# Six-axis industrial robot arm with suction tool

## Who needs it and why
- Plants that run their own handling lines and repair them with their own fitters.
- They pick up and place small parts all over a bench, and now and then fit a heavier tool.

## Volume
- 250 arms a year.

## Targets
- Payload: 6 kg at the tool flange.
- Suction tool for smooth parts of up to 100 g. It must reach the bench the arm stands on, pointing straight down, 650 mm from the base's centre.
- The base axis turns at least ±150°, also with the suction tool on.
- Speed: at least 200°/s on the first three axes and 300°/s on the wrist's three.
- Repeatability: ±0.05 mm.
- Duty: two shifts a day, moving nearly all the time.
- Mass: at most 45 kg, so that two people can lift it.
- The base, with its plugs in, fits on 300 x 400 mm of bench.

## Environment and safety
- Dry indoor halls with coarse dust: IP40.
- No motor or motor cable exposed on the arm.
- It holds its load when the power fails.
- If control is lost at full speed, load and reach, the first three axes must still be stopped mechanically (ISO 10218-1).

## Repair
- A fitter can change any motor with hand tools while the arm stays on its bench.
- Axes can be set to zero again without measuring equipment.
- Positions survive a power cut.

## What it must fit
- Bench: four M10 bolts on a 180 mm square, and two 8 mm dowels 136 mm apart, 98 mm in front of the centre.
- Tools: ISO 9409-1-31.5-4-M5.
- Control cabinet, supplied separately: single-phase 220 V, 2.1 kW, and two cables with size 16A, 25-pole plugs rated 10 A a contact.
- Air: 5 bar through a 6 mm tube.

**Design reasoning**

**Lengths and torques**

I start at the far corner of the bench. With the tool pointing down, the wrist centre stands 68 mm to the flange plus 93 mm of suction tool above the bench, so 161 mm. I put the shoulder axis 350 mm up and 27 mm forward of the base axis. To serve 650 mm the arm must then span √(623² + 189²) = 651 mm. An upper arm of 370 and a forearm of 350 with a 28 mm offset span 721 mm, so the arm is still bent at the limit.

The worst static case is the arm straight out and level. The payload asks 58.9 N × 0.789 m = 46 N m of J2, and I estimate 53 N m for the arm's own weight. Because the arm moves nearly all day, I size on rated torque and keep peak torque for acceleration.

| Axis | Static load, N m | Rated / peak, N m | Total ratio | Speed, °/s |
|---|---|---|---|---|
| J1 | none | 118 / 304 | 100 | 270 |
| J2 | 99 | 137 / 333 | 100 | 240 |
| J3 | 35 | 63 / 137 | 101 | 270 |
| J4 | 4 | 14 / 34 | 67 | 400 |
| J5 | 4.2 | 7.8 / 28 | 100 | 360 |
| J6 | none if centred | 5 / 11 | 82 | 440 |

The rating is the lower of the reducer's own and 70 % of the motor's torque through the gearing. J2 has 333 − 99 = 234 N m left to accelerate about 6.5 kg m², which brings it to speed in 0.12 s. The J5 and J6 motors turn at 6000 rpm at full speed, so they must be bought for that.

Repeatability settles the kind of gear. At 789 mm, 0.05 mm is 13 arc seconds. A planetary gearbox with one arc minute of play would already lose 0.23 mm, so all six joints get strain-wave gears.

**A shoulder with everything inside**

A one-sided shoulder is simpler, but it hangs the whole arm on the reducer's bearing. I use a fork. The reducer's output is screwed to one cheek, and a 100 x 116 x 8 ball bearing sits in the other. Reducer and 750 W motor lie in line from y = −86 to +98, inside a fork 220 wide over its cheeks. The far cheek is bolted on, because otherwise the drive couldn't go in. Twelve M5 screws at 7 kN on a 34 mm radius, with friction of 0.15, hold 428 N m against the 333 N m peak.

The same in-line layout fails at the elbow. The size 25 reducer and a 400 W motor would be 48.5 + 118 = 166.5 mm long, and the housing is 110 wide. So the J3 motor sits in the upper arm and drives by a belt on the far prong. At J1 the motor stands below the reducer, 67 mm off the axis, to leave the centre free for wires. J4 also has a belt and a hollow reducer.

**Two drives in a thin wrist**

Motors in the wrist itself would put 82 mm of length where the fork is 57 mm wide. I lay both 50 W motors across the forearm and run a belt under each side cover. J5 uses a bare size 14 gear set, 50 mm across, in a housing of my own. J6 uses a size 11 set, 40 mm across, driven through mitre gears on the J5 axis. The play of those gears reaches the tool divided by 100. The controller has to correct J6 whenever J5 bends. A 25 x 41 x 8 crossed-roller bearing carries the tool flange. At J6 the peak of 11 N m puts at most 11 / (2 × 6.25 mm) = 880 N on each spring pin beside the four M2 screws.

**Wires that turn with the joints**

The harness rises through J1, enters the upper arm on the J2 axis, and goes on through the elbow and J4. At J1, J3 and J4 it twists over a free length of 300 to 500 mm between clamps. At J2 it is flattened into two ribbons, each rolling between the motor's encoder cap and the cheek's wall with a fold of at least 11.5 mm radius. A 6 mm air tube would kink in that fold, so the air tubes run outside. That costs range, as the check shows.

**When control is lost**

Every motor has a spring-applied brake. The first three axes also have stops that are spent and then changed. J2 arrives with 57 J and crushes a soft steel sleeve by 3.5 mm, at 57 / 0.0035 = 16 kN. J3 brings 15 J and crushes its sleeve by 1.5 mm, at 10 kN. These energies leave out gravity and a motor that drives on: J2's peak of 333 N m adds 21 J over the 3.6° of crushing, and the motor can exceed that peak if its driver doesn't limit it. Both sleeves have to be worked out with that before they are tested. At J1 a steel finger crushes an acetal block, at up to 22 kN by my estimate. That force acts 14 mm out on a 14 mm finger: 308 N m / 269 mm³ = 1140 MPa if it stayed elastic. The steel post inside the block, 12 mm across with an 8.5 mm bore, is worse off: 22 kN × 10.5 mm / 127 mm³ = 1820 MPa, without the help of the screw in it. Both will yield, so finger and post are inspected whenever the block is changed. J4 has hardened pins. J5 and J6 have no stops.

**Materials and processes at 250 a year**

The six biggest pieces are hollow and full of machined seats. They are sand-cast in A356 with cores, then milled. Die casting can't form the closed hollows of the upper arm, elbow and forearm, and milling from solid can't reach them. The castings have walls of mostly 4.5 to 6 mm, draft, and 2 mm of stock on machined faces. Most round pieces are turned from 6061 or C45. The roll ring and wrist body are milled from 6061. Plates are laser-cut.

The belt, elbow and forearm covers are moulded in ABS, with steel sleeves under their screws. Both forearm covers are one shape, so that mould makes 500 a year. The other two make 250 each, which is thin for a mould.

Motors, reducers, gear sets, bearings, belts, plugs and pneumatics are bought.

**Assembly and repair**

The arm goes together from the base up: J1 drive, turret and harness; the upper arm with its J2 drive; the far cheek; the J3 motor; the elbow; the forearm; the wrist; covers and connectors; and last the suction kit. Belt motors sit on slotted plates with 4 mm of travel, so a belt goes on slack. J4 is the exception: its belt goes in before its motor, and a jack screw draws it tight. Pins, keys or notches set each axis to zero. Two lithium cells keep the encoders' turn counts.

The brake of J2 or J3 goes with its motor. Before that motor comes out, the fitter therefore sets the axis to zero and puts a 6 mm pin in its zero hole. Even J2's full 99 N m puts only 99 / 0.073 = 1360 N on the pin, or 41 MPa on the 5.5 mm deep hole in the casting. If the axis can't be brought to zero, a sling holds the arm.

**Check against the brief**

- 6 kg payload: met on static rated torque at every axis, with the load's centre at the flange. J5's rating is used up when the load's centre stands about 60 mm beyond the flange.
- Suction: met by calculation. 0.6 bar on a 13 mm mouth gives 8 N, eight times the weight of 100 g. Its hold through fast swings is to be tested.
- Reach on the bench: met, 723 mm.
- Base axis ±150°: met bare, at ±170°. **Missed with the suction kit, at ±110°**, because of the outside tubes.
- Speeds: met by the gearing, at least 240°/s on the first three axes (200 asked) and 360°/s at the wrist (300 asked). The parts list must still ask for motors that reach 6000 rpm at J5 and J6, and 4560 rpm at the others.
- Repeatability, and life at two shifts: to be tested. For life, each reducer's average torque and speed over a working cycle must be calculated first.
- Mass: met on estimate, 35 kg. A tally link by link gives 38 kg, so it has to be weighed.
- Bench space: met, about 250 x 362 mm including the turning stop finger.
- IP40: to be tested. Gaskets don't make the arm watertight.
- Motors and motor cables enclosed: met, all lie inside the castings and covers.
- Load held without power: brakes on all six axes, to be tested. The suction valve is normally open, because one that closes with the power would drop the part. The cup holds on for as long as the air supply lasts.
- Mechanical stops and ISO 10218-1: **missed at J1** by calculation, as its 42CrMo4 parts yield near 900 MPa; J2 and J3 to be tested. Stops are fitted, but crushing forces are only calculated, and the J1 post is the weak spot. In a hard forward overrun the upper arm can touch the J1 finger and be dented.
- Motor change on the bench: **missed at J1**, whose motor comes out through the bottom. J2's is to be tested: the far cheek and the bearing's trunnion must come off first, with the harness running through both. J4's, behind the harness in the elbow, is to be tested too. J3's, J5's and J6's come out under their covers.
- Zero setting and position memory: met.
- Bench, tool, plugs and air connections: met. The foot has four 11 mm holes on a 180 mm square, and two 8 mm reamed ones 136 mm apart, 98 mm in front. Flange, connectors and 6 mm inlet are the ones asked for.
- Supply of 2.1 kW: to be tested. The motors' shaft ratings alone add up to that, without losses and brakes, so all six can't run at full power together. The controller must cap their sum, and what the hardest cycle draws is still to be calculated.
- Cost of moulds and castings: not costed.

**Next**

Not yet in the model; 1 and 2 hold up the arm's release, 3 the suction kit's:

1. Give J1's acetal block more length to crush, and thicken its post, until neither the steel nor its seats in the castings yield, then test the stop. The 20° between ±170° and ±150° leave room for that. Reshape the finger, too, so that the upper arm clears it in a forward overrun.
2. Open the base's rear for the 80 mm wide J1 motor, and hang it on a plate that comes out with it, with screws within reach there; today's plate is 157 mm wide, the base's rear 104 mm. Its way past belt and wires has to be worked out.
3. Clip the air tube to the turret and lead it to the bench in a loop that follows ±150°. Its length has to be tried out.

design.py (build123d, millimetres) builds the pieces and their assembly, and ends with product, the parts list, where each made piece names the folder of its shop programs. Its other words: bodies: what moves as one, the first standing still; joins: how the copies of a body hold; joints: a tree, each at 0 in the pose drawn; couples: gears, screws, belts and cables; cables: drawn only; order: each copy with the way it comes from, and how far; show: about six seconds of the product at work; stands: false if it is held, hung or bolted down; mounted: what a wall, door or bench holds; yearly: how many are made in a year; spec: the ratings, loads, sizes and flows of such a product; drives: what moves each axis; tools: tool points with their payload. Part 1 of 6:

FILE: design.py
"""Six-axis industrial arm, 6 kg, with a suction tool. Each link is drawn in its own frame: x to the rear, y along the shoulder axis, z up."""
import math
from collections import defaultdict, namedtuple
from functools import cache

from build123d import *


# ---------------------------------------------------------------- axes and pose
J2_HEIGHT, J2_AHEAD = 350, 27
UPPER_ARM, ELBOW_OFFSET, FOREARM, FLANGE_OUT = 370, 28, 350, 68
Q1, Q2, Q3 = -5, 36, 2.5
Q5 = 90 - Q2 - Q3
RANGES = {"J1": (-170, 170), "J2": (-90, 130), "J3": (-140, 70), "J4": (-170, 170), "J5": (-120, 120), "J6": (-360, 360)}
OVERRUN = 0.5  # degrees from the end of the range of J2 or J3 to its hard stop
# The controller keeps the links apart: J2 ends at 125 while J1 is beyond 135 either way, and J3 ends at 58 while J4 is more than 5 off its zero
# With the suction kit on, it also keeps J1 within 110, J4 within 45 and J6 within 90 either way, and J3 under 45: the outside tubes follow that far

BASE = Location()
TURRET = Rot(0, 0, Q1)
ARM = TURRET * Pos(-J2_AHEAD, 0, J2_HEIGHT) * Rot(0, -Q2, 0)
ELBOW = ARM * Pos(0, 0, UPPER_ARM) * Rot(0, -Q3, 0)
FORE = ELBOW * Pos(0, 0, ELBOW_OFFSET)
WRIST = FORE * Pos(-FOREARM, 0, 0) * Rot(0, -Q5, 0)
TOOL = WRIST * Pos(-FLANGE_OUT, 0, 0) * Rot(0, 90, 0)

# ---------------------------------------------------------------- shop standards
STOCK = 2  # left on cast faces that are machined
LEAD_IN = 0.5
FIT = 0.03  # comes off a spigot's diameter
BOND, SLIP = 0.03, 0.02  # play of a seat that is set in retaining compound, and of a bearing ring that floats
BED = 0.1  # play of the shoulder bearing's seat: its ring finds the trunnion's axis while the compound sets
OVERSIZE = 0.03  # of a stop pin in its reamed hole
PIN_ROOM = 0.1  # where no slot is cut, the hole that slips over a pressed pin is reamed this much larger
PIN_FLOAT = 0.3  # a pin beside a pilot lies in a slot that is this much longer toward the axis and away from it
END_GAP = 0.5  # between a floating bearing ring and its shaft's shoulder; the sizes in the loop add up to 0.3 at worst
CLAMP_GAP = 0.3  # a piece that clamps a bearing ring stands this far off its own seat
PITCH = {2: 0.4, 2.5: 0.45, 3: 0.5, 4: 0.7, 5: 0.8, 6: 1.0, 8: 1.25}
CLEAR = {2: 2.4, 2.5: 2.9, 3: 3.4, 4: 4.5, 5: 5.5, 6: 6.6, 8: 9}
HEAD = {2: (3.8, 1.5), 2.5: (4.5, 2), 3: (5.5, 2.5), 4: (7, 3), 5: (8.5, 4), 6: (10, 5), 8: (13, 6)}  # ISO 4762: head, key
BUTTON = {3: (5.7, 1.65, 2), 4: (7.6, 2.2, 2.5)}  # ISO 7380: head, height, key
RUN_OUT = 2.5  # pitches of core hole under a blind thread
WAYS = {"+X": Vector(1, 0, 0), "-X": Vector(-1, 0, 0), "+Y": Vector(0, 1, 0), "-Y": Vector(0, -1, 0), "+Z": Vector(0, 0, 1), "-Z": Vector(0, 0, -1)}
UP = (Align.CENTER, Align.CENTER, Align.MIN)
DOWN = (Align.CENTER, Align.CENTER, Align.MAX)
CENTRE = [(0, 0)]

# A machined feature: the tool comes from `way`, the mouth lies at `level` on that axis, and `at` holds the other two coordinates.
# kind: face, pocket, seat (H7, with a lead-in), groove (an arc), ring (a full circle), drill, ream, tap. A face or pocket without d has an outline in `at`.
Cut = namedtuple("Cut", "name kind way level at d depth through", defaults=(0, 0, False))


def polar(radius, angle, centre=(0, 0)):
    return centre[0] + radius * math.cos(math.radians(angle)), centre[1] + radius * math.sin(math.radians(angle))


def ring(pcd, count, start=0, centre=(0, 0)):
    return [polar(pcd / 2, start + 360 * k / count, centre) for k in range(count)]


def bearing_to(start, end):
    return math.degrees(math.atan2(end[1] - start[1], end[0] - start[0]))


def span(chord, radius):
    """The angle between two points of a circle."""
    return 2 * math.degrees(math.asin(chord / 2 / radius))


def grid(us, vs, centre=(0, 0)):
    return [(centre[0] + u, centre[1] + v) for u in us for v in vs]


def frame(u0, u1, v0, v1, r):
    """A rounded rectangle as an outline: its four corner circles."""
    return [(u0 + r, v0 + r, r), (u1 - r, v0 + r, r), (u1 - r, v1 - r, r), (u0 + r, v1 - r, r)]


def radial_slot(at, d, pilot=(0, 0)):
    """The outline of a slot that holds a pin of diameter d against turning about a pilot, and leaves the centring to the pilot."""
    return [(*polar(side * PIN_FLOAT, bearing_to(pilot, at), at), (d + SLIP) / 2) for side in (-1, 1)]


# ---------------------------------------------------------------- bought drives
# The servos are short-frame ones, 122, 118, 95 and 82 long with brake and encoder; those under 750 W are ordered with a short shaft
Servo = namedtuple("Servo", "watts square corner pilot pilot_h pcd screw flange shaft shaft_l key stator brake_d brake encoder_d encoder grams")
SERVO_80 = Servo(750, 80, 104, 70, 3, 90, 6, 8, 19, 35, 6, 64, 74, 36, 56, 22, 2800)
SERVO_60 = Servo(400, 60, 80, 50, 3, 70, 5, 6.5, 14, 21, 5, 68, 54, 30, 44, 20, 1600)
SERVO_40 = Servo(100, 40, 54, 30, 2.5, 46, 4, 6, 8, 12.5, 0, 51, 37, 28, 32, 16, 650)
SERVO_WRIST = SERVO_40._replace(watts=50, stator=38, grams=520)
SOCKET_OUT, SOCKET_APART, PLUG = 7, 11, (8, 10, 11)  # the two keyed sockets on a servo's encoder cap, and the plug on each

# The reducers of J1 to J4 have the gear sets and lengths of their sizes; but for J1's, their cases and bolt circles are ordered to suit the links
# z = 0 is the flange's rear face. spigot, depth: what lies behind it. feed: how the wave generator is driven. stand: the output above the housing.
Reducer = namedtuple("Reducer", "size ratio rated peak od flange pcd count screw body spigot depth out_z stand out_d out_pcd out_count out_screw feed bore shaft grams")
J1_UNIT = Reducer(32, 80, 118, 304, 147, 11, 132, 12, 5, 115, 115, 32.5, 25, 4, 97, 72, 12, 5, "hollow", 36, 44, 4360)
J2_UNIT = Reducer(32, 100, 137, 333, 124, 13, 114, 12, 4, 100, 70, 5, 52, 4, 84, 68, 12, 5, "keyed", 19, 32, 2800)
J3_UNIT = Reducer(25, 80, 63, 137, 104, 8, 94, 12, 4, 82, 82, 27.5, 21, 4, 72, 57, 12, 4, "through", 18, 36, 1700)
J4_UNIT = Reducer(17, 50, 16, 34, 78, 6, 70, 8, 3, 60, 60, 26, 16, 3.5, 52, 40, 8, 3, "hollow", 19, 24, 760)
Feed = namedtuple("Feed", "end d pcd count screw")  # the driven end of a wave generator's shaft
FEED = {J1_UNIT: Feed(-39.5, 54, 45, 6, 4), J2_UNIT: Feed(-4, 32, 0, 0, 0), J3_UNIT: Feed(21, 36, 27, 4, 3), J4_UNIT: Feed(-32, 32, 25.5, 6, 3)}
Dowel = namedtuple("Dowel", "d depth")  # clocks a link on a reducer's output
DOWEL = {J1_UNIT: Dowel(5, 7), J2_UNIT: Dowel(5, 7), J3_UNIT: Dowel(4, 6), J4_UNIT: Dowel(3, 5)}

# J5 and J6 are built round standard cup component sets. z = 0 is the circular spline's face on the cup's side; deep: from there to the cup's boss.
# The wave generator's hub points into the cup. Four screws and two spring pins go through the boss; pins: which of its six holes take them.
# Cups, wave generators and mitre gears are packed with the sets' own grease as they go in
CupSet = namedtuple("CupSet", "size ratio rated peak od width pcd hole screw pitch_d deep boss boss_t bore boss_pcd boss_hole boss_screw pins hub hub_l shaft set_screw grams")
J5_SET = CupSet(14, 100, 7.8, 28, 50, 6, 44, 3.5, 3, 35.56, 18.5, 23, 3, 11, 17, 3.5, 3, (2, 3), 14.6, 4, 6, (3, 4), (45, 18, 27))
J6_SET = CupSet(11, 100, 5, 11, 40, 5, 35, 2.9, 2.5, 27.94, 17.2, 17.5, 2.3, 7, 12.5, 2.4, 2, (1, 4), 12.5, 3.6, 5, (2, 3), (25, 10, 15))
SHIM, SPRING_PIN = 0.5, 10  # thickness of a shim ring, and length of a spring pin
SHIMS = {"J5 shim": (8, 6), "J6 shim": (7, 5), "Wrist shim": (42, 38)}  # outside and bore

# A soft steel sleeve is bonded into each end of the stop tracks of J2 and J3. It bears the drive's peak torque, is crushed in an overrun, and is then changed.
# With 6 kg at full reach and speed J2 brings 57 J, and crushes 3.5 mm (3.6 degrees) at 16 kN; J3 brings 15 J, and crushes 1.5 mm (2 degrees) at 10 kN.
CRUSH_D, CRUSH_BORE, TRACK = 12, 6, 12.1

# HTD tooth forms: pitch, back and land of the belt from its pitch line; depth, bottom radius, flank angle and tip radius of a pulley's groove
Tooth = namedtuple("Tooth", "pitch back land depth radius flank tip half")
HTD_5M = Tooth(5, 1.17, 0.57, 2.16, 1.55, 6, 0.48, ((0.58, 1.9), (1.07, 1.55), (1.35, 0.95), (1.5, 0)))
HTD_3M = Tooth(3, 0.8, 0.38, 1.28, 0.95, 15, 0.3, ((0.35, 1.12), (0.65, 0.92), (0.82, 0.55), (0.9, 0)))
Belt = namedtuple("Belt", "tooth teeth width driven driver")
J1_BELT, J3_BELT = Belt(HTD_5M, 63, 12, 40, 32), Belt(HTD_5M, 88, 10, 30, 24)
J4_BELT, J5_BELT = Belt(HTD_3M, 60, 6, 40, 30), Belt(HTD_3M, 98, 6, 30, 30)
J6_BELT = Belt(HTD_3M, 154, 6, 36, 44)  # its spans run on both sides of the J5 encoder


def pitch_radius(tooth, teeth):
    return tooth.pitch * teeth / (2 * math.pi)


def centres(belt):
    """The distance between the pulleys at which the belt is taut."""
    big, small = pitch_radius(belt.tooth, belt.driven), pitch_radius(belt.tooth, belt.driver)
    free = belt.tooth.pitch * belt.teeth - math.pi * (big + small)
    return (free + math.sqrt(free ** 2 - 8 * (big - small) ** 2)) / 4


Bearing = namedtuple("Bearing", "bore od width grams flange", defaults=(None,))
SHOULDER_BEARING, ELBOW_BEARING = Bearing(100, 116, 8, 150), Bearing(40, 52, 7, 33)
WRIST_BEARING, BEVEL_BEARING = Bearing(30, 42, 7, 26), Bearing(8, 16, 5, 4)
J5_BEARING, J5_INPUT_BEARING, J5_PILOT_BEARING = ELBOW_BEARING, Bearing(6, 12, 4, 2, (13.6, 0.8)), Bearing(4, 9, 4, 1)
J6_BEARING, J6_INPUT_BEARING = Bearing(25, 41, 8, 50), Bearing(5, 10, 4, 1.3)  # the first has crossed rollers

# ---------------------------------------------------------------- harness
# From the turret to the shoulder the bundles are laced side by side into two ribbons: each one's diameter, in their order from the shoulder bearing outward
RIBBONS = {"power": {"J6": 3, "J5": 3, "J4": 3, "J3": 4, "J2": 4}, "signal": {"valve": 1, "valve return": 1, "earth": 2.5, "J6": 2.5, "J5": 2.5, "J4": 2.5, "J3": 2.5, "J2": 2.5}}
RIBBON_WIDTH, RIBBON_X = 17, 2.2  # they run back to back
SENSE = {"power": 1, "signal": -1}  # the way each goes round J2
LOOP_ROOM, LOOP_FLOOR, LOOP_Y, LOOP_FOLD = 113, 95.5, 77.8, 155  # each rolls between the J2 encoder and the cheek's milled wall; at mid-range it folds back this far round
GLIDE_T, GLIDE_WIDTH, GLIDE_WALL, GLIDE_CAP = 0.5, 18, (322, 302), (30, 300)  # polyamide glide tape lines both: start and sweep of each strip
LOOP_INNER, LOOP_OUTER = SERVO_80.encoder_d / 2 + GLIDE_T, LOOP_ROOM / 2 - GLIDE_T
FLAT_CABLE, THIN_FLAT_CABLE = 1.5, 1  # over the loop the wires lie side by side, laminated in PTFE: two flat cables a ribbon, one on the other
DIVE_R, DIVE_ANGLE, COLLAR_AT, COLLAR_T = 41.7, 41, 65, 3  # and passes between brake and trunnion, where a rubber collar holds it
HARNESS_CLIP = (8.2, 1.6, 9, 11)  # bore, wall, width, and from the loop to the screw; the bundle in it is 8.5 across


def lane(ribbon, name):
    """From a ribbon's edge to the middle of one of its cables."""
    names, sizes = list(RIBBONS[ribbon]), list(RIBBONS[ribbon].values())
    return sum(sizes[:names.index(name)]) + RIBBONS[ribbon][name] / 2


def dive(ribbon, name):
    """The angle on the upper arm at which a cable passes the collar."""
    return 270 + SENSE[ribbon] * (DIVE_ANGLE - math.degrees(lane(ribbon, name) / DIVE_R))


# ---------------------------------------------------------------- base
DRUM_R, BASE_H, BASE_WALL, BASE_DRAFT, DECK_UNDER = 99, 200, 6, 1.1, 186
BOX_X, BOX_HALF, BOX_TOP, BOX_BLEND, BOX_REAR_WALL = 135, 52, 192, 40, 12
FOOT_T, FOOT_BOLTS, FOOT_HOLE, FOOT_DOWEL = 18, 90, 11, 8  # four M10 on a square of 180
FOOT_OUTLINE = [(-FOOT_BOLTS, -FOOT_BOLTS, 20), (FOOT_BOLTS, -FOOT_BOLTS, 20), (BOX_X - 2.2, -54, 8), (BOX_X - 2.2, 54, 8), (FOOT_BOLTS, FOOT_BOLTS, 20), (-FOOT_BOLTS, FOOT_BOLTS, 20)]
BOTTOM_OUTLINE = [(0, 0, 104), (121, -44, 10), (121, 44, 10)]
BOTTOM_RECESS, BOTTOM_T, BASE_LIP = 6, 2, 9
BOTTOM_SCREWS = [polar(97, a) for a in (55, 115, 180, 245, 305)] + [(126, 0)]
BOX_WINDOW = (37, 50, 182)  # half width, bottom, top
PANEL_OUTLINE, PANEL_T, GASKET_T = frame(-51, 51, 36, 190, 5), 3, 1
PANEL_SCREWS = grid((-45, 45), (43, 113, 183))
SQUEEZED = 0.8 * GASKET_T
PANEL_IN = BOX_X + SQUEEZED
PANEL_X = PANEL_IN + PANEL_T
CONNECTORS = [(-21, 120), (21, 120)]  # size 16A bulkhead housings: fixing 17.5 x 86, cut-out 23 x 73
CONNECTOR_FIXING, CONNECTOR_CUTOUT, CONNECTOR_FLANGE = grid((-8.75, 8.75), (-43, 43)), (23, 73), (30, 96, 5)
LATCH_PINS = [(-21, 19), (21, 19)]
STOP_PAD_TOP, STOP_SEAT, STOP_X, STOP_BLOCK = 206, 204, 113, (20, 20, 17)
# In an overrun J1 brings 79 J at most. The steel finger crushes the acetal block against its post, 5 mm at up to 22 kN (60 J), and the arm's spring takes the rest; the block is then changed.
STOP_POST, STOP_POST_FOOT = (12, 8.5, STOP_BLOCK[2] + 0.2), (20, 4)  # the post's foot is let into the pad, and the screw draws it down
J1_MOTOR_AT, J1_MOTOR_Z, J1_PLATE_T = (centres(J1_BELT), 0), 130, 6  # the motor's shaft ends 2.5 under the reducer's case
PILLARS, PILLAR_D, PILLAR_Z = [polar(70, a) for a in (-105, -45, 45, 105)], 16, J1_MOTOR_Z + J1_PLATE_T
J1_PULLEY_Z, J1_PULLEY_FACE, J1_PULLEY_HUB, PULLEY_PILOT = 146, 12.4, 57.6, 3
SLOT_TRAVEL = 4  # a motor plate slides this far to tension its belt
BOARD_AT, BOARD_SIZE, BOARD_T = (112, 0, 163), (46, 66), 1.6  # the cells come out with the connector plate
BOARD_BLOCK, BOARD_SCREW_Z = (9, 8, 12), 173
EARTH_BAR_Z, EARTH_BAR, EARTH_WAYS, EARTH_BAR_SCREWS = 66, (70, 8, 9), (10, 5.5, 3.4), grid((-31.5, 31.5), (0,))  # on the connector plate; ways: count, pitch, bore
EARTH_AT = (-58, -54)
TIE_POST_AT, TIE_POST, BUNDLE = (10.5, 0), 50, frame(-5.6, 6.2, -8, 6, 1.8)  # the harness is tied here, below the length that twists
SHARE_AT, SHARE_SIZE, SHARE_POST = (-12, 44), (76, 52), 10  # the distribution board stands on four posts on the bottom plate
SHARE_HOLES = grid((-34, 34), (-22, 22))
SHARE_POSTS = [(SHARE_AT[0] + x, SHARE_AT[1] + y) for x, y in SHARE_HOLES]
# Pin 1 of its sockets: each axis has a column with one for its encoder and one for its brake; the last column is for the battery and the valve
SHARE_COLUMNS, SHARE_ROWS = {"J6": -28, "J5": -20, "J4": -12, "J3": -4, "J2": 4, "J1": 12, "last": 22}, {"data": 22, "encoder": 13, "battery": 7, "brake": -6, "supply": -20}
SHARE_INPUT_X = -16
J1_ZERO, J1_ZERO_DEEP = frame(-3, 3, DRUM_R - 3, DRUM_R + 9, 2.5), 8  # a key in the slots of base and turret sets J1 to zero
BOARD_HOLES, BOARD_PLUG, CELL_HOLDERS, HOLDER_PEGS = grid((18.5,), (-28.5, 28.5)), (17.5, -2), grid((-14, 3.6), (26,)), ((2.75, 6), (49.25, -6))

# ---------------------------------------------------------------- turret
SKIRT_BOTTOM, SKIRT_TOP, TURRET_WALL = 201, 272, 6
J1_OUT = BASE_H + J1_UNIT.out_z
PILOT = 2.5  # depth of the recess that centres a link on a reducer's output
WELL_D, WELL_FLOOR, WELL_HOLE, WELL_WALL_R = 86, J1_OUT + 9, 48, 55
LID_R, LID_T, LID_BEND, LID_FLAP, LID_SCREWS = 50.5, 2, 2, (33, 50.5, 28), [polar(47, a) for a in (-80, -25, 25, 80)]  # flap: length, half width, corner
J1_TUBE, J1_TUBE_END, J1_TUBE_FLANGE, J1_TUBE_SCREWS = (34, 29), 136, (62, 3), ring(56, 2)
SCOOP_X, SCOOP_SLOPE = -16, 28  # the top slopes down from here, so that the arm can reach down and run into its stop
FINGER_Z, FINGER_D, FINGER_TIP, FINGER_OUT = 214.5, 14, 9, 26  # it meets the stop block 1 degree beyond the range
FINGER_SHANK, FINGER_BOSS = 23, 18  # the shank is pressed into a boss behind the skirt; half the boss's width
SHOULDER = (-J2_AHEAD, J2_HEIGHT)
CHEEK_IN, SUPPORT_IN, CHEEK_OUT = 52, 69, 110
# A cheek from its inner face outward: y, then its radii about J2 at these angles from the rear
CHEEK_ANGLES = (0, 30, 60, 90, 120, 150, 180, 210, 240, 270, 295, 315, 335)
CHEEK_ROWS = [(50, 75, 69, 68, 68, 68, 68, 68, 73, 96, 102, 112, 117, 91),
              (66, 72, 67, 66, 66, 66, 66, 66, 71, 93, 101, 110, 113, 87),
              (82, 68, 65, 64, 64, 64, 64, 64, 69, 89, 99, 106, 103, 81),
              (96, 64, 62, 62, 62, 62, 62, 62, 66, 82, 95, 98, 87, 71),
              (106, 60, 60, 60, 60, 60, 60, 60, 61, 68, 78, 78, 69, 62),
              (112, 56, 56, 56, 56, 56, 56, 56, 56, 57, 59, 59, 57, 56)]
CHEEK_FLARE = [(92, 246), (114, 289), (160, 324)]  # radius about J1 and height: the cheeks grow out of the skirt along this arc
ZERO_R, ZERO_ANGLE, ZERO_PIN = 73, 45, 6  # a pin through ear and lug sets J2 to zero
NOTCH_Z, NOTCH_BLOCK = 236, 52  # the support cheek is bolted on here
CHEEK_FOOT = NOTCH_Z + 0.3
CHEEK_SCREWS, CHEEK_DOWELS, CHEEK_SEAT = grid((-35, 35), (261,)) + grid((-50, 50), (248,)), grid((-35, 35), (245,)), 79
WINDOW_Z = 253.5
CHEEK_WINDOW = frame(-24, 24, WINDOW_Z - 12.5, WINDOW_Z + 12.5, 8)
TURRET_EARTH_AT, TURRET_EARTH_Y = (-6, 255), -40.5  # on a pad in the well, in line with the window
PAD, PAD_HOLES = (22, 10), 11  # oval pads for dress parts: half axes, pitch of the holes
TURRET_PAD, TURRET_PAD_Y = (-4, 250), 101

CAP_R, CAP_RIM, CAP_TOP, CAP_SEAT, CAP_SPIGOT, CAP_FLOOR = 51, 4, 11.5, 96, 4, 4
CAP_JACK, CAP_WELL = 6, 9  # the centre hole is tapped: the M4 screw passes it, and an M6 screw jacks the cap off its post
CAP_RING, CAP_GROOVE = (92, 1.5), (93.6, 2, 1)  # O-ring; its groove: diameter, width, distance from the rim
BRIDGE_DEEP, BRIDGE_T, BRIDGE_SCREWS, CAP_POST, CAP_SCREW_SEAT = 10, 4, 43, 10, 8  # the post reaches the cap's floor
CAP_SEAL = (8.6, 4.9, 1)  # under the cap's screw

# ---------------------------------------------------------------- upper arm
ARM_DRAFT, ARM_WALL, ARM_EDGE = 2.5, 5, 5
ARM_OUTLINE = [(0, 0, 69.5), (1254, 210, -1200), (0, UPPER_ARM, 61), (-360.5, 185, -330)]  # at the parting
ARM_WAIST, PRONG_IN, PRONG_OUT, ARM_FLARE = 46.5, 58, 88, (138, 277)
FORK_FLOOR = [(-95, 232, 40), (-61, 212, 30), (2, 270, -16), (15, 256, -30), (95, 245, 35), (95, 440, 35), (-95, 440, 35)]
FORK_BLEND, FORK_ROOM_BLEND = 20, 26  # the forearm clears the outer blend until the J3 stop is crushed
FORK_STEP, FORK_STEP_Z, FORK_STEP_R = 2.5, 325, 64  # each prong is this much thicker below the elbow
BARREL_FACE, BARREL_FAR, COLLAR_R, BARREL_ROOM, BARREL_BORE = 50, 68, 67.3, 61, 107
J2_SEAT, J2_MOTOR_Y, TRUNNION_Y, TRUNNION_FLANGE, TRUNNION_PCD, TRUNNION_BORE = -34, -24, 60, (126, 4), 116, 92
J2_OUT, J2_OUT_WALL, SHOULDER_BEARING_Y = J2_SEAT - J2_UNIT.out_z, 8, SUPPORT_IN
J2_STOP, J2_STOP_NOSE, J2_STOP_SEAT_Z = (11, 17), 3.5, 13  # a curved block (width, height) pinned to the reducer's flange; its ends lie this many degrees beyond its sunk screws
J2_STOP_PIN, J2_STOP_PIN_PITCH, J2_TRACK_R, J2_TRACK_DEEP = 5, 10, 56.5, 13
J2_STOP_SPAN = 360 / J2_UNIT.count
BARREL_RIM_R, BARREL_RIM_Y, BARREL_RIM_ENDS = 73, 61, (265, 336)  # a rim stands on the barrel's far end, and a crescent rib under its middle
BARREL_RIB_Y, BARREL_RIB_R = (14, 20), 48
DRAIN_Y, DRAIN_ANGLE, DRAIN_D = -42, -34, 4
FLOOR_HOLE_AT, FLOOR_SLOPE, FLOOR_HOLE_D, FLOOR_HOLE_DEEP = (42, 40, 270), (61, 13), 4, 5  # a blind hole, square to the fork's floor, which slopes to the rear and rises to the prong
SEAM_Y, SEAM_R, SEAM_SAW = -35, 67, 40  # the seam round the barrel is a sawn groove
ARM_PADS = [((0, 288), -91), ((0, 100), -51), ((0, 100), 51)]
ELBOW_AT = (0, UPPER_ARM)
EAR_R, EAR_T = 66, 10  # a pin through ear and elbow sets J3 to zero
CLIP_AT, CLIP_SEAT = (12, 174), 53.5
ARM_CLIP_AT, ARM_CLIP_Y = (-5, 193), -47.5  # holds the harness below the length that J3 twists
ARM_EARTH_AT, ARM_EARTH_Y = (33, 196), -46.5
COVER_SLEEVE = (4.5, 3.2, 3)  # each screw of an ABS cover tightens on a steel sleeve
COVER_Y, COVER_TOP, COVER_WALL = 70, 87, 2.5  # the belt cover on the far prong
COVER_RIM, COVER_CREASE = COVER_Y + SQUEEZED, 2  # crease: the inside radius where the slope meets wall and top
COVER_BOSS_R, COVER_BOSS_WAYS = 4.6, (-90, 190, 0, 190, 0, 55, 125)  # each screw's boss runs into the wall this way
GATE_R, GATE_CLEAR = 3, 0.7  # a cover's gate laps its rim at a boss, where the seal runs inside the screw; a notch in the gasket clears the vestige
COVER_OUTLINE = [(11.8, 200, 38), (1254, 210, -1203.6), (0, UPPER_ARM, 57.4), (-360.5, 185, -333.6)]
COVER_SCREWS = [(12, 169), (-31, 272), (45, 272), (-42, 324), (48, 324), polar(52, 55, ELBOW_AT), polar(52, 125, ELBOW_AT)]
COVER_GATE = (57.3, COVER_SCREWS[4][1])
J3_MOTOR_X = 14
J3_MOTOR_AT = (J3_MOTOR_X, UPPER_ARM - math.sqrt(centres(J3_BELT) ** 2 - J3_MOTOR_X ** 2))
J3_MOTOR_Y, J3_PLATE_T, J3_PLATE_SCREWS, J3_BELT_Y = 62, 5, grid((-1, 16), (262, 281)), 76.5
J3_MOTOR_BOX = [(J3_MOTOR_X + x, J3_MOTOR_AT[1] + z, 8) for x, z in ((-22, 22), (-22, -22), (22, -22), (22, 22))]
J3_PLATE_OUTLINE = J3_MOTOR_BOX + [(17, 283, 8), (-2, 283, 8)]
J3_PLUG_NOTCH = frame(J3_MOTOR_X - 13, J3_MOTOR_X + 13, J3_MOTOR_AT[1] - 39.5, J3_MOTOR_AT[1] - 25, 3)  # the motor goes in with its plugs on
HUB_FLANGE, HUB_SPIGOT, HUB_PCD, HUB_SCREWS, HUB_BORE, HUB_SCREW_SEAT = (94, 4), 76, 85, 8, 39, 65
HUB_TURN = bearing_to(ELBOW_AT, J3_MOTOR_AT)  # one screw lies on the belt's middle line, so that both spans run between heads
HUB_DOWEL, HUB_DOWEL_TURN = 4, HUB_TURN + 180 + 180 / HUB_SCREWS
J3_PULLEY_FACE, J3_PULLEY_SEAT = 11, 67
PIVOT_Y, PIVOT_FLANGE, PIVOT_SPIGOT, PIVOT_BORE, PIVOT_HOLES = -64, (66, 4), 44, 33, ring(56, 4, 45)
J3_STOP_PIN, J3_STOP_R, J3_TRACK_DEEP = (10, 28), 42, 8  # a pin in the near prong runs in a track of the elbow

# ---------------------------------------------------------------- elbow
ELBOW_R, ELBOW_HALF, ELBOW_WALL, ELBOW_FRONT = 61, 55, 5, -91
# Sections of the snout: x, half width, bottom, top, corner radius
SNOUT_ROWS = [(-93, 50.5, -15.5, 71.5, 11), (-78, 50.5, -19, 71.5, 13), (-63, 51, -38, 72, 19), (-48, 51.5, -46, 72.5, 23), (-30, 52, -46, 73, 26),
              (-10, 52, -42, 72.5, 28), (10, 52, -36, 68.5, 28), (28, 50, -28, 59.5, 26), (42, 45, -18, 46, 22), (51, 36, -8, 29, 15)]
J3_SEAT, J3_WALL, ELBOW_NEAR_WALL, ELBOW_BEARING_Y = 35, 12, -42, -54
J3_OUT = J3_SEAT + J3_UNIT.out_z
J4_AXIS, J4_SEAT = (0, ELBOW_OFFSET), -85
HATCH_X, HATCH_Y, HATCH_WALL, HATCH_SCREWS = 18, (-44, 12), 3, grid((-31, -1), (-48, 52))
HATCH_NOTCH, HATCH_ROOT = (-16, -56.5), 1  # root: the radius at the foot of the cover's bosses
HATCH_GAP, HATCH_LIP, HATCH_LIP_R, HATCH_SEAL = 1, 2.5, 50, (52, 57, 2)  # a foam strip on each of the cover's side lips fills the gap: its radii and thickness
J4_MOTOR_Y = -15
J4_MOTOR_AT = (J4_MOTOR_Y, ELBOW_OFFSET - math.sqrt(centres(J4_BELT) ** 2 - J4_MOTOR_Y ** 2))
J4_MOTOR_X, SMALL_PLATE_T, SMALL_BELT_OUT = -44, 4, 8.5
J4_PLATE_SCREWS = [(-22, -31), (-6, -31), (-30, 20)]
J4_PULLEY_FACE, J4_PULLEY_GRIP, J4_PULLEY_COLLAR, J4_PULLEY_SINK = 7, 4, (41, 2.5), 1.5  # its screws are sunk, clear of the motor plate
# The J4 belt runs between one flange on each pulley, so both pulleys enter it with a bare end. It is seen and plucked through a plugged window, and drawn tight by a jack screw
J4_WINDOW_AT, J4_WINDOW_D, J4_WINDOW_Z, J4_WINDOW_WALL = (-52, -11), 24, 70.7, 4
J4_JACK_AT, J4_JACK, J4_JACK_Z, J4_JACK_BOSS = (J4_MOTOR_X - SMALL_PLATE_T / 2, J4_PLATE_SCREWS[2][0]), 20, 72.5, 14
J4_EAR_Z, J4_EAR_R, J4_EAR_ROOT = 42, 4.2, (28, 6)  # the jack screw bears on this ear of the motor plate; its root: height and radius
J4_STOP_PIN, J4_STOP_ANGLE = 5, 22.5  # one pin stands in the reducer's flange and the housing, and one opposite it in the roll ring
ELBOW_CLIP_AT, ELBOW_CLIP_X = (-20, ELBOW_OFFSET + HARNESS_CLIP[3]), 8  # holds the harness between the lengths that J3 and J4 twist
ELBOW_EARTH_AT = (ELBOW_CLIP_AT[0], 52)  # on the clip's rib
J4_ZERO_TAB, J4_ZERO, J4_ZERO_DEEP = frame(-96, -83, ELBOW_OFFSET - 4, ELBOW_OFFSET + 4, 3), frame(-58, -49, -1.8, 1.8, 1.6), 5  # a key in the slots of tab and roll ring sets J4 to zero
SNOUT_BOSS, SNOUT_THREAD = (-84, 4), (-12, -35, 66.5)  # a low boss under the tab; a thread on top for dress parts
SNOUT_SPOT = (9, 5)  # that thread starts on a spot face: diameter and depth

# ---------------------------------------------------------------- forearm
RING_REAR, FORE_ROOT, ROOT_WALL, RING_ROOM, RING_SPIGOT = -92, -107, 5, 80, (28, 3)
J4_OUT = J4_SEAT - J4_UNIT.out_z
J4_TUBE, J4_TUBE_END, J4_TUBE_COLLAR = (17, 14), -39, (22, 3)
BUSH_AT, BUSH_HOLE, BUSH = (-127, -22), 11, (7, 8)  # a bush in the far wall (bore, length) grips the wrist's bundle, 7.6 across, at the end of the length that J4 twists
FORE_EARTH_AT, FORE_EARTH_BOSS = (-120.5, 18), 10  # under the far cover
FORE_HALF, FORE_FACE, FORE_DRAFT, FORE_EDGE, FORE_WALL, SKIN_T = 51, 35, 2, 10, 4.5, 2
ROOT_HIGH, NOSE_R = 43.5, 36
FORE_OUTLINE = [(-FOREARM, 0, NOSE_R), (-165, 1156.6, 1200), (-80, -23.5, 20), (-80, 23.5, 20), (-165, -1156.6, 1200)]
SLOT_HALF, SLOT_END, SLOT_WALL, PLUG_D = 28.5, -280, 6, 48
FORE_SCREWS = [(x, side * z) for x, z in ((-120, 37.3), (-163, 37.3), (-204, 36.7), (-248, 34.5), (-276, 32.5)) for side in (1, -1)]
FORE_GATE = (FORE_SCREWS[4][0], 43.7)
FORE_RIM, FORE_SCREW_SEAT = FORE_FACE + SQUEEZED, FORE_FACE + COVER_SLEEVE[2]
J5_MOTOR_AT, J6_MOTOR_AT = (centres(J5_BELT) - FOREARM, 0), (centres(J6_BELT) - FOREARM, 0)
WRIST_PLATE_SCREWS, WINDOW_HALF = grid((-14, 14), (-26.5, 26.5)), 22.5
FORE_WINDOWS = [frame(x - 24, x + 35, -WINDOW_HALF, WINDOW_HALF, 6) for x, _ in (J5_MOTOR_AT, J6_MOTOR_AT)]  # the side walls are open only where a motor passes
BADGE_X, BADGE_R, BADGE_CORNER = -243, 24, 21
WRIST_AT = (-FOREARM, 0)
VALVE_PAD, VALVE_Z, VALVE_PLATE_T = frame(-174, -114, -17, 17, 5), 49, 4
VALVE_TOP = VALVE_Z + VALVE_PLATE_T
VALVE_PLATE_OUTLINE, VALVE_PLATE_SCREWS, LEAD_HOLE = frame(-212, -97, -26, 22, 4), [(-167, -10), (-121, -10)], (-154, 10)
FILTER_AT, VALVE_AT, EJECTOR_AT, KIT_FOOT = (-146, -10), (-190, 8), (-115, 9), 2.5
FILTER_TOP, FILTER_INLET, FITTING = 42, (9.5, 30), 16.7  # the regulator's outlet and inlet (from its axis, height), and the length of a fitting in them
TUBE_TIE_X, TUBE_TIE_AT = -98, (-7, 77)  # the supply tube is tied to the ejector's outlet
FILTER_SCREWS, VALVE_SCREWS, EJECTOR_SCREWS = [(-157.5, -21), (-134.5, 1)], grid((-8, 8), (-9.5,), VALVE_AT), grid((-8, 8), (9,), EJECTOR_AT)

# ---------------------------------------------------------------- wrist and tool
WRIST_R, WRIST_HALF, WRIST_SHOULDER, WRIST_FACE, NOSE_D = 33, 27.5, -28, -47, 55
WRIST_OUTLINE, WRIST_NOSE = [(0, 0, WRIST_R), (WRIST_FACE - 1, 26.6, 1), (WRIST_FACE - 1, -26.6, 1)], [(0, 0, NOSE_D / 2 - 0.2)]
# J5, along y from the wrist's middle: a steel housing in the far prong holds the circular spline, and its nose carries the wrist's far bearing
J5_SPLINE, J5_CUP_ROOM, J5_BEARING_Y = FORE_FACE - J5_SET.width, 37, 17.5
J5_OUT, J5_RING_T = J5_SPLINE - J5_SET.deep, 5  # the cup's boss lies on the wrist, under a clamp ring
J5_ABUTMENT = 5.2  # the input shaft stands on its pilot bearing's inner ring; the shim behind the wave generator is chosen to leave 0.02 to 0.05 of end play
J5_BORE, J5_FLANGE, J5_FLANGE_PCD, J5_FLANGE_SCREWS, J5_FLOOR = 53, (63, 2), 58, 8, 4
GEAR_ROOM, GEAR_FLOOR, CARRIER_Y, CARRIER_FLANGE, CARRIER_PCD = 38, J5_OUT - 3.5, -21, (49, 3), 44
CARRIER_IN, CARRIER_OUT, WRIST_BEARING_Y, COLLAR_Y = -17, -38.5, -30.5, -12
WRIST_CAP_BORE, WRIST_CAP, WRIST_CAP_PCD = 50, (62, 4), 56  # a shim under this cap is chosen to take up the wrist's end play
WRIST_CAP_SCREWS, J5_ZERO, J5_ZERO_PIN = ring(WRIST_CAP_PCD, 4), polar(WRIST_CAP_PCD / 2, 135), 3  # a pin through cap, prong and wrist sets J5 to zero
BEVEL_MODULE, BEVEL_TEETH, BEVEL_FACE, BEVEL_HUB, BEVEL_BORE, BEVEL_SCREW_Z = 0.6, 20, 2.6, 10, 5, 9.5
FLAT = 0.5  # depth of a shaft's flat under a set screw
# J6, from the wrist's centre toward the flange: the circular spline is screwed into the wrist, and traps the sleeve of the input shaft
J6_SEAT, J6_SLEEVE_D, J6_SLEEVE_FLANGE, J6_CUP_ROOM = 27, 15, (31, 2), 29
J6_SPLINE, J6_RING_T, J6_SPACER = J6_SEAT + J6_SET.width, 3.5, (29, 2)
J6_OUT = J6_SPLINE + J6_SET.deep
J6_BEARING_AT, J6_SPIGOT, J6_SPIGOT_FLANGE = J6_OUT + J6_SPACER[1], 4, (44, 1.5)  # a spigot ring centres the nose on the wrist, and clamps the bearing in it
J6_SPACER_HUB = (J6_BEARING.bore - 0.4, 3)  # it reaches into the bearing, and stiffens the rim that clamps the inner ring; the four screws are drawn up to 0.5 N m
NOSE_END, NOSE_BORE, NOSE_PCD, NOSE_FLUTE = 60.5, 35, 49, (5.2, 8)  # the flutes sink the nose's screws
NOSE_START, NOSE_STEP = CLAMP_GAP - WRIST_FACE, J6_SPIGOT_FLANGE[1] + CLAMP_GAP - WRIST_FACE  # the nose bears on the outer ring alone; its screws are drawn up crosswise to 0.5 N m
NOSE_SCREWS = ring(NOSE_PCD, 6, 90)
# ISO 9409-1-31.5-4-M5: spigot 40 h8, recess 20 H7, four M5 and a 5 H7 pin hole on a circle of 31.5
FLANGE_D, FLANGE_T, FLANGE_RECESS, FLANGE_PCD, FLANGE_PIN = 40, 7, (20, 8.5), 31.5, 5  # the screws' heads lie below the standard's 6 of the recess
FLANGE_NECK = FLANGE_OUT - FLANGE_T - J6_BEARING_AT - J6_BEARING.width
FLANGE_BOSS = FLANGE_NECK + J6_BEARING.width - J6_SPACER_HUB[1] - CLAMP_GAP
J6_ZERO, J6_ZERO_DEEP = frame(-1.8, 1.8, FLANGE_D / 2 - 1.5, 30, 1.6), 2.5  # notches in the flange's rim and the nose line up at zero
BRACKET_T, BRACKET_BEND, BRACKET_WEB, BRACKET_DROP, BRACKET_TIP = 3, 3, 22, 51, -15
BRACKET_HALF = (18, 13, 7.5)  # at the flange, the web and the tab
STEM_D, CUP_END = 6, 93


# ================================================================ drawing helpers
def spot(way, level, at=(0, 0)):
    u, v = at[:2]
    return Vector({"X": (level, u, v), "Y": (u, level, v), "Z": (u, v, level)}[way[1]])


def facing(way, level, at=(0, 0), turn=0):
    """The place of a round part whose z looks along way; its x lies along the first of the two other axes."""
    return Location(Plane(spot(way, level, at), x_dir=spot(way, 0, polar(1, turn)), z_dir=WAYS[way]))


def tangents(circles, inset=0.0):
    """An outline runs anticlockwise round circles (u, v, radius; negative for a hollow curve): each arc's start, middle and end."""
    circles = [(u, v, r - inset) for u, v, r in circles]
    normals = [math.degrees(math.atan2(b[1] - a[1], b[0] - a[0]) - math.acos((a[2] - b[2]) / math.dist(a[:2], b[:2]))) for a, b in zip(circles, circles[1:] + circles[:1])]
    arcs = []
    for (u, v, r), start, end in zip(circles, normals[-1:] + normals, normals):
        sweep = (end - start) % 360 - 360 * (r < 0)
        arcs.append([polar(r, start + sweep * part, (u, v)) for part in (0, 0.5, 1)])
    return arcs


def outline(way, level, circles, inset=0.0):
    """The face inside an outline, looking along way."""
    if len(circles) == 1:
        return Face(Wire.make_circle(circles[0][2] - inset, Plane(facing(way, level, circles[0]))))
    arcs = [[spot(way, level, p) for p in arc] for arc in tangents(circles, inset)]
    edges = [edge for arc, following in zip(arcs, arcs[1:] + arcs[:1]) for edge in (Edge.make_three_point_arc(*arc), Edge.make_line(arc[2], following[0]))]
    face = Face(Wire(edges))
    return face if face.normal_at().dot(WAYS[way]) > 0 else -face


def prism(way, start, end, circles, inset=0.0, draft=0.0, mode=Mode.ADD):
    """Extrudes an outline along way from one level to another."""
    return extrude(outline(way, start, circles, inset), amount=abs(end - start), taper=draft, mode=mode)


def parted(near, far, circles, inset=0.0, draft=1.5, mode=Mode.ADD):
    """Extrudes an outline both ways from the parting at y = 0, with draft."""
    with BuildPart() as halves:
        prism("-Y", 0, near, circles, inset, draft)
        prism("+Y", 0, far, circles, inset, draft)
    return add(halves.part, mode=mode)


def turned(profile, place=Location(), mode=Mode.ADD):
    """Revolves a profile of (radius, z) about the z of place."""
    section = Face(Wire.make_polygon([(r, 0, z) for r, z in profile]))
    return revolve(place * section, Axis(place), mode=mode)


def lathed(outer, inner=None):
    """The profile of a turned piece from steps (diameter, z from, z to, chamfer at from, chamfer at to), which rise along z."""
    def side(steps, sign):
        points = []
        for d, z0, z1, c0, c1 in ((*step, 0, 0)[:5] for step in steps):
            points += [(d / 2 - sign * c0, z0), (d / 2, z0 + c0)] if c0 else [(d / 2, z0)]
            points += [(d / 2, z1 - c1), (d / 2 - sign * c1, z1)] if c1 else [(d / 2, z1)]
        return points
    return side(outer, 1) + side(inner or [(0, outer[0][1], outer[-1][2])], -1)[::-1]


def sunk(cut, depth):
    """The level that lies depth below a feature's mouth."""
    return cut.level - depth * (1 if cut.way[0] == "+" else -1)


def machine(cuts):
    """Takes machined features out of the part being built."""
    for cut in cuts:
        r, over = cut.d / 2, 3 * STOCK
        if cut.kind == "groove":
            (u, v, radius, start, sweep), = cut.at
            path = Edge.make_three_point_arc(*[Vector(polar(radius, start + sweep * part, (u, v))) for part in (0, 0.5, 1)])
            with BuildSketch(Plane.XZ.offset(-cut.level)) as slot:
                SlotArc(path, cut.d)
            extrude(slot.sketch, amount=cut.depth, both=True, mode=Mode.SUBTRACT)
        elif cut.kind == "ring":
            (u, v, radius), = cut.at
            turned(lathed([(2 * radius + cut.d, -cut.depth, 0)], [(2 * radius - cut.d, -cut.depth, 0)]), facing(cut.way, cut.level, (u, v), 17), Mode.SUBTRACT)
        elif not cut.d:
            prism(cut.way, sunk(cut, 0 if cut.kind == "face" else cut.depth), sunk(cut, -(cut.depth or over) if cut.kind == "face" else -over), cut.at, mode=Mode.SUBTRACT)
        else:
            core, end = r - PITCH.get(cut.d, 0) / 2, cut.depth + RUN_OUT * PITCH.get(cut.d, 0)
            if cut.kind == "face":
                profile = [(0, 0), (r, 0), (r, cut.depth or over), (0, cut.depth or over)]
            elif cut.kind == "seat":
                profile = [(0, -cut.depth), (r, -cut.depth), (r, -LEAD_IN), (r + LEAD_IN, 0), (0, 0)]
            elif cut.kind == "tap" and not cut.through:
                profile = [(0, -end), (core, -end), (core, -cut.depth), (r, -cut.depth), (r, 0), (0, 0)]
            else:
                profile = [(0, -cut.depth), (r, -cut.depth), (r, 0), (0, 0)]
            with BuildPart() as tool:
                turned(profile)
            with Locations(*[facing(cut.way, cut.level, at, 17) for at in cut.at]):
                add(tool.part, mode=Mode.SUBTRACT)


def oval_pad(way, level, at, height):
    """An oval pad with sloping flanks; its top carries stock."""
    top = Face(Wire([Edge.make_ellipse(PAD[0] - 3.7, PAD[1] - 3.7, Plane(facing(way, level, at)).offset(STOCK))]))
    foot = Face(Wire([Edge.make_ellipse(PAD[0] + 2, PAD[1] + 2, Plane(facing(way, level, at)).offset(-height))]))
    return loft([foot, top])

def pad_cuts(way, level, at):
    return [Cut("Pad", "face", way, level, [at], 2 * PAD[0]),
            Cut("Pad threads", "tap", way, level, grid((-PAD_HOLES, PAD_HOLES), (0,), at), 4, 6),
            Cut("Pad centre thread", "tap", way, level, [at], 5, 6)]


def cap_cuts(way, level, at, through=False):
    """The seat of a round cap, and the threads of its bridge."""
    face = Cut("Cap face", "face", way, level, [at], 2 * CAP_R + 38)
    return [face, Cut("Cap seat", "seat", way, level, [at], CAP_SEAT, BRIDGE_DEEP),
            Cut("Bridge threads", "tap", way, sunk(face, BRIDGE_DEEP), grid((-BRIDGE_SCREWS, BRIDGE_SCREWS), (0,), at), 3, 6, through)]


def out_screws(unit, centre=(0, 0)):
    return ring(unit.out_pcd, unit.out_count, 0, centre)


def out_dowel(unit, centre=(0, 0), sense=1):
    """Half way between two screws; sense is -1 where the unit is seen from behind."""
    return [polar(unit.out_pcd / 2, sense * 180 / unit.out_count, centre)]


def flange_screws(unit, centre=(0, 0)):
    return ring(unit.pcd, unit.count, 90, centre)


def spline_screws(gears):
    return ring(gears.pcd, 6, 0 if gears is J5_SET else 90)


def boss_holes(gears, pinned):
    """The holes of a cup's boss that take pins, or screws."""
    return [at for k, at in enumerate(ring(gears.boss_pcd, 6, 30)) if (k in gears.pins) == pinned]


def motor_screws(servo, centre=(0, 0)):
    return ring(servo.pcd, 4, 45, centre)


# ================================================================ castings: a skin, the rooms that cores leave in it, and what is machined
def base_outline(rear):
    blend = BOX_HALF + BOX_BLEND
    blend_x = math.sqrt((DRUM_R + BOX_BLEND + 1) ** 2 - blend ** 2)
    return [(0, 0, DRUM_R), (blend_x, -blend, -BOX_BLEND), (rear - 11, 11 - BOX_HALF, 11), (rear - 11, BOX_HALF - 11, 11), (blend_x, blend, -BOX_BLEND)]


BASE_SPREAD = (BOX_TOP - FOOT_T) * math.tan(math.radians(BASE_DRAFT))


@cache
def base_skin():
    with BuildPart() as skin:
        prism("+Z", -STOCK, FOOT_T, FOOT_OUTLINE, draft=2)
        prism("+Z", FOOT_T, BOX_TOP, base_outline(BOX_X + STOCK), -BASE_SPREAD, BASE_DRAFT)
        prism("+Z", BOX_TOP, STOP_PAD_TOP, [(0, 0, DRUM_R)], draft=BASE_DRAFT)
        prism("+Z", BOX_TOP, STOP_SEAT - 1, frame(86, 112, -37, 37, 4), draft=5)  # curb under the stop
        prism("+Z", BOX_TOP, STOP_PAD_TOP, frame(90, 126.5, -17, 17, 4), draft=5)
    return skin.part


@cache
def base_room():
    with BuildPart() as room:
        prism("+Z", FOOT_T, DECK_UNDER, base_outline(BOX_X - BOX_REAR_WALL + 3), BASE_WALL - BASE_SPREAD, BASE_DRAFT)
        fillet(room.faces().sort_by(Axis.Z)[-1].edges(), 4)
        for at in PILLARS:  # pillars for the motor plate, each with a web to the wall
            prism("+Z", PILLAR_Z - STOCK, DECK_UNDER + 1, [(*at, PILLAR_D / 2)], mode=Mode.SUBTRACT)
            prism("+Z", PILLAR_Z + 10, DECK_UNDER + 1, [(*at, 3), (at[0] * 1.5, at[1] * 1.5, 3)], mode=Mode.SUBTRACT)
        prism("+Z", -STOCK, FOOT_T, base_outline(BOX_X - BOX_REAR_WALL + 7), BASE_LIP)
        prism("+Z", DECK_UNDER - 1, STOP_PAD_TOP, [(0, 0, J1_UNIT.body / 2 - STOCK)], draft=2)
        prism("+X", BOX_X - 25, BOX_X + 8, frame(-BOX_WINDOW[0], BOX_WINDOW[0], *BOX_WINDOW[1:], 8))
    return room.part


BASE_CUTS = [
    Cut("Foot", "face", "-Z", 0, frame(-125, 155, -125, 125, 10)),
    Cut("Recess for the bottom plate", "pocket", "-Z", 0, BOTTOM_OUTLINE, 0, BOTTOM_RECESS),
    Cut("Pillars", "face", "-Z", PILLAR_Z, PILLARS, 20, 2 * STOCK),
    Cut("Anchor holes", "drill", "-Z", 0, grid((-FOOT_BOLTS, FOOT_BOLTS), (-FOOT_BOLTS, FOOT_BOLTS)), FOOT_HOLE, FOOT_T, True),
    Cut("Dowel holes", "ream", "-Z", 0, grid((-FOOT_BOLTS - 8,), (-68, 68)), FOOT_DOWEL, FOOT_T, True),
    Cut("Bottom plate threads", "tap", "-Z", BOTTOM_RECESS, BOTTOM_SCREWS, 4, 7.5),
    Cut("Motor plate threads", "tap", "-Z", PILLAR_Z, PILLARS, 6, 13),
    Cut("Earth thread", "tap", "-Z", DECK_UNDER, [EARTH_AT], 5, 8.5),
    Cut("Deck", "face", "+Z", BASE_H, CENTRE, 2 * DRUM_R + 4, STOP_PAD_TOP - BASE_H + 0.5),
    Cut("Seat of the stop block", "face", "+Z", STOP_SEAT, frame(90, 135, -STOP_BLOCK[1] / 2 - 0.1, STOP_BLOCK[1] / 2 + 0.1, 9)),
    Cut("J1 reducer seat", "seat", "+Z", BASE_H, CENTRE, J1_UNIT.body + FIT, BASE_H - DECK_UNDER + 1),
    Cut("J1 zero slot", "pocket", "+Z", BASE_H, J1_ZERO, 0, J1_ZERO_DEEP),
    Cut("J1 reducer threads", "tap", "+Z", BASE_H, flange_screws(J1_UNIT), J1_UNIT.screw, BASE_H - DECK_UNDER, True),
    Cut("Seat of the stop post", "pocket", "+Z", STOP_SEAT, [(STOP_X, 0)], *STOP_POST_FOOT),
    Cut("Stop block thread", "tap", "+Z", STOP_SEAT - STOP_POST_FOOT[1], [(STOP_X, 0)], 8, STOP_SEAT - STOP_POST_FOOT[1] - DECK_UNDER, True),
    Cut("Connector face", "face", "+X", BOX_X, frame(-80, 80, -15, 210, 10), 0, 12),
    Cut("Connector plate threads", "tap", "+X", BOX_X, PANEL_SCREWS, 4, 7.5)]


def make_base():
    with BuildPart() as base:
        add(base_skin())
        add(base_room(), mode=Mode.SUBTRACT)
        machine(BASE_CUTS)
    return base.part


def cheek(sign):
    """The near (-1) or far (1) cheek of the fork."""
    sections = []
    for y, *radii in CHEEK_ROWS:
        points = [spot("+Y", sign * y, polar(r, angle, SHOULDER)) for r, angle in zip(radii, CHEEK_ANGLES)]
        curve = Edge.make_spline(points, periodic=True, parameters=[*CHEEK_ANGLES, 360])
        ways = [curve.tangent_at(point) * math.radians(r) for point, r in zip(points, radii)]
        sections.append(Face(Wire([Edge.make_spline((points * 2)[a:b], (ways * 2)[a:b], parameters=[*CHEEK_ANGLES, 360][a:b], scale=False) for a, b in ((0, 7), (6, 14))])))
    with BuildPart() as body:
        loft([outline("+Z", z, [(0, 0, r)]) for r, z in CHEEK_FLARE])
        prism("+Z", CHEEK_FLARE[-1][1], 430, [(0, 0, CHEEK_FLARE[-1][0])])
        loft(sections, mode=Mode.INTERSECT)
    return body.part


def scoop(inset=0.0):
    """What the slope takes off the skirt's front, between the cheeks."""
    edge = polar(3 - inset, SCOOP_SLOPE + 90, (SCOOP_X, SKIRT_TOP))
    return [(*polar(far, SCOOP_SLOPE, edge), 3) for far in (-110, 20)] + [(-DRUM_R - 20, SKIRT_TOP + 20, 3)]


def skirt(bottom):
    """The turret's drum, with its rounded top edge."""
    with BuildPart() as drum:
        prism("+Z", bottom, SKIRT_TOP, [(0, 0, DRUM_R)])
        fillet(drum.edges().sort_by(Axis.Z)[-1], 4)
    return drum.part


ZERO_AT = polar(ZERO_R, ZERO_ANGLE)
ZERO_EAR = [(*polar(ZERO_R - 14, ZERO_ANGLE, SHOULDER), 21), (*polar(58, ZERO_ANGLE + 30, SHOULDER), 6), (*polar(60, ZERO_ANGLE - 30, SHOULDER), 6)]
J2_BEYOND = OVERRUN + J2_STOP_NOSE + span((J2_STOP[0] + CRUSH_D) / 2, J2_TRACK_R)
J2_TRACK = (90 + RANGES["J2"][0] - J2_BEYOND, RANGES["J2"][1] - RANGES["J2"][0] + J2_STOP_SPAN + 2 * J2_BEYOND)  # start and sweep
J2_TRACK_ENDS = [polar(J2_TRACK_R, angle, SHOULDER) for angle in (J2_TRACK[0], sum(J2_TRACK))]


@cache
def turret_skin():
    with BuildPart() as skin:
        add(cheek(-1))
        split(bisect_by=Plane.XZ.offset(CHEEK_IN), keep=Keep.TOP)
        prism("-Y", -CHEEK_IN, -CHEEK_IN - EAR_T, ZERO_EAR, draft=4)
        add(skirt(SKIRT_BOTTOM - STOCK))
        prism("+Y", SUPPORT_IN + STOCK, DRUM_R + 1, frame(-130, 130, NOTCH_Z + STOCK, 300, 3), draft=-2, mode=Mode.SUBTRACT)
        prism("+Y", -CHEEK_IN, LID_R + 1, scoop(), mode=Mode.SUBTRACT)
        oval_pad("-Y", -TURRET_PAD_Y, TURRET_PAD, 6)
    return skin.part


@cache
def turret_room():
    inner, under = DRUM_R - TURRET_WALL, SKIRT_TOP - TURRET_WALL
    with BuildPart() as room:
        turned([(0, SKIRT_BOTTOM - STOCK), (inner, SKIRT_BOTTOM - STOCK), (inner, under - 4), (inner - 4, under), (WELL_WALL_R + 4, under), (WELL_WALL_R, under - 4),
                (WELL_WALL_R, J1_OUT - PILOT - STOCK), (WELL_HOLE / 2 - STOCK, J1_OUT - PILOT - STOCK), (WELL_HOLE / 2 - STOCK, WELL_FLOOR + STOCK),
                (WELL_D / 2, WELL_FLOOR + STOCK), (WELL_D / 2, SKIRT_TOP + 1), (0, SKIRT_TOP + 1)])
        with BuildPart(mode=Mode.PRIVATE) as block:  # takes the support cheek's screws
            prism("+Y", NOTCH_BLOCK, DRUM_R, frame(-110, 110, NOTCH_Z - TURRET_WALL, 290, 4))
            prism("+Z", 200, 300, [(0, 0, WELL_WALL_R - 3)], mode=Mode.SUBTRACT)
        add(block.part, mode=Mode.SUBTRACT)
        with BuildPart(mode=Mode.PRIVATE) as slope:
            prism("+Y", -CHEEK_IN - TURRET_WALL, CHEEK_IN + TURRET_WALL, scoop(TURRET_WALL))
            prism("+Z", 200, 300, [(0, 0, WELL_WALL_R - 3)], mode=Mode.SUBTRACT)
        add(slope.part, mode=Mode.SUBTRACT)
        prism("-Y", -inner + 5, -DRUM_R, frame(-22, 14, TURRET_PAD[1] - 7, TURRET_PAD[1] + 7, 6), mode=Mode.SUBTRACT)  # behind the pad
        prism("+Y", 20, SUPPORT_IN + STOCK + 1, CHEEK_WINDOW)  # way of the harness
        prism("-Y", -CHEEK_IN - 9, J2_OUT + 6, [(*SHOULDER, 52), (-38, 262, 8), (34, 262, 8), (18, 322, 22)])
        prism("-Y", -CHEEK_IN + 1, J2_OUT + PILOT + STOCK, [(*SHOULDER, J2_UNIT.body / 2)])
        for at in J2_TRACK_ENDS:  # bosses behind the ends of the stop's track
            prism("-Y", -CHEEK_IN - 5, -CHEEK_IN - J2_TRACK_DEEP - 5, [(*at, 11)], mode=Mode.SUBTRACT)
        prism("+Z", SKIRT_BOTTOM + 2, SKIRT_TOP - 30, frame(-DRUM_R, FINGER_SHANK - DRUM_R, -FINGER_BOSS, FINGER_BOSS, 6), mode=Mode.SUBTRACT)  # boss of the stop finger
        prism("-Y", TURRET_EARTH_Y, -WELL_D / 2 - 5, frame(-17, 17, TURRET_EARTH_AT[1] - 9, TURRET_EARTH_AT[1] + 9, 3), mode=Mode.SUBTRACT)
        prism("-Y", J2_OUT + 8, -CHEEK_OUT, [(*SHOULDER, 20)])
        prism("-Y", J2_OUT - J2_OUT_WALL - STOCK, -CHEEK_OUT - STOCK - 1, [(*SHOULDER, 37.5)])
    return room.part
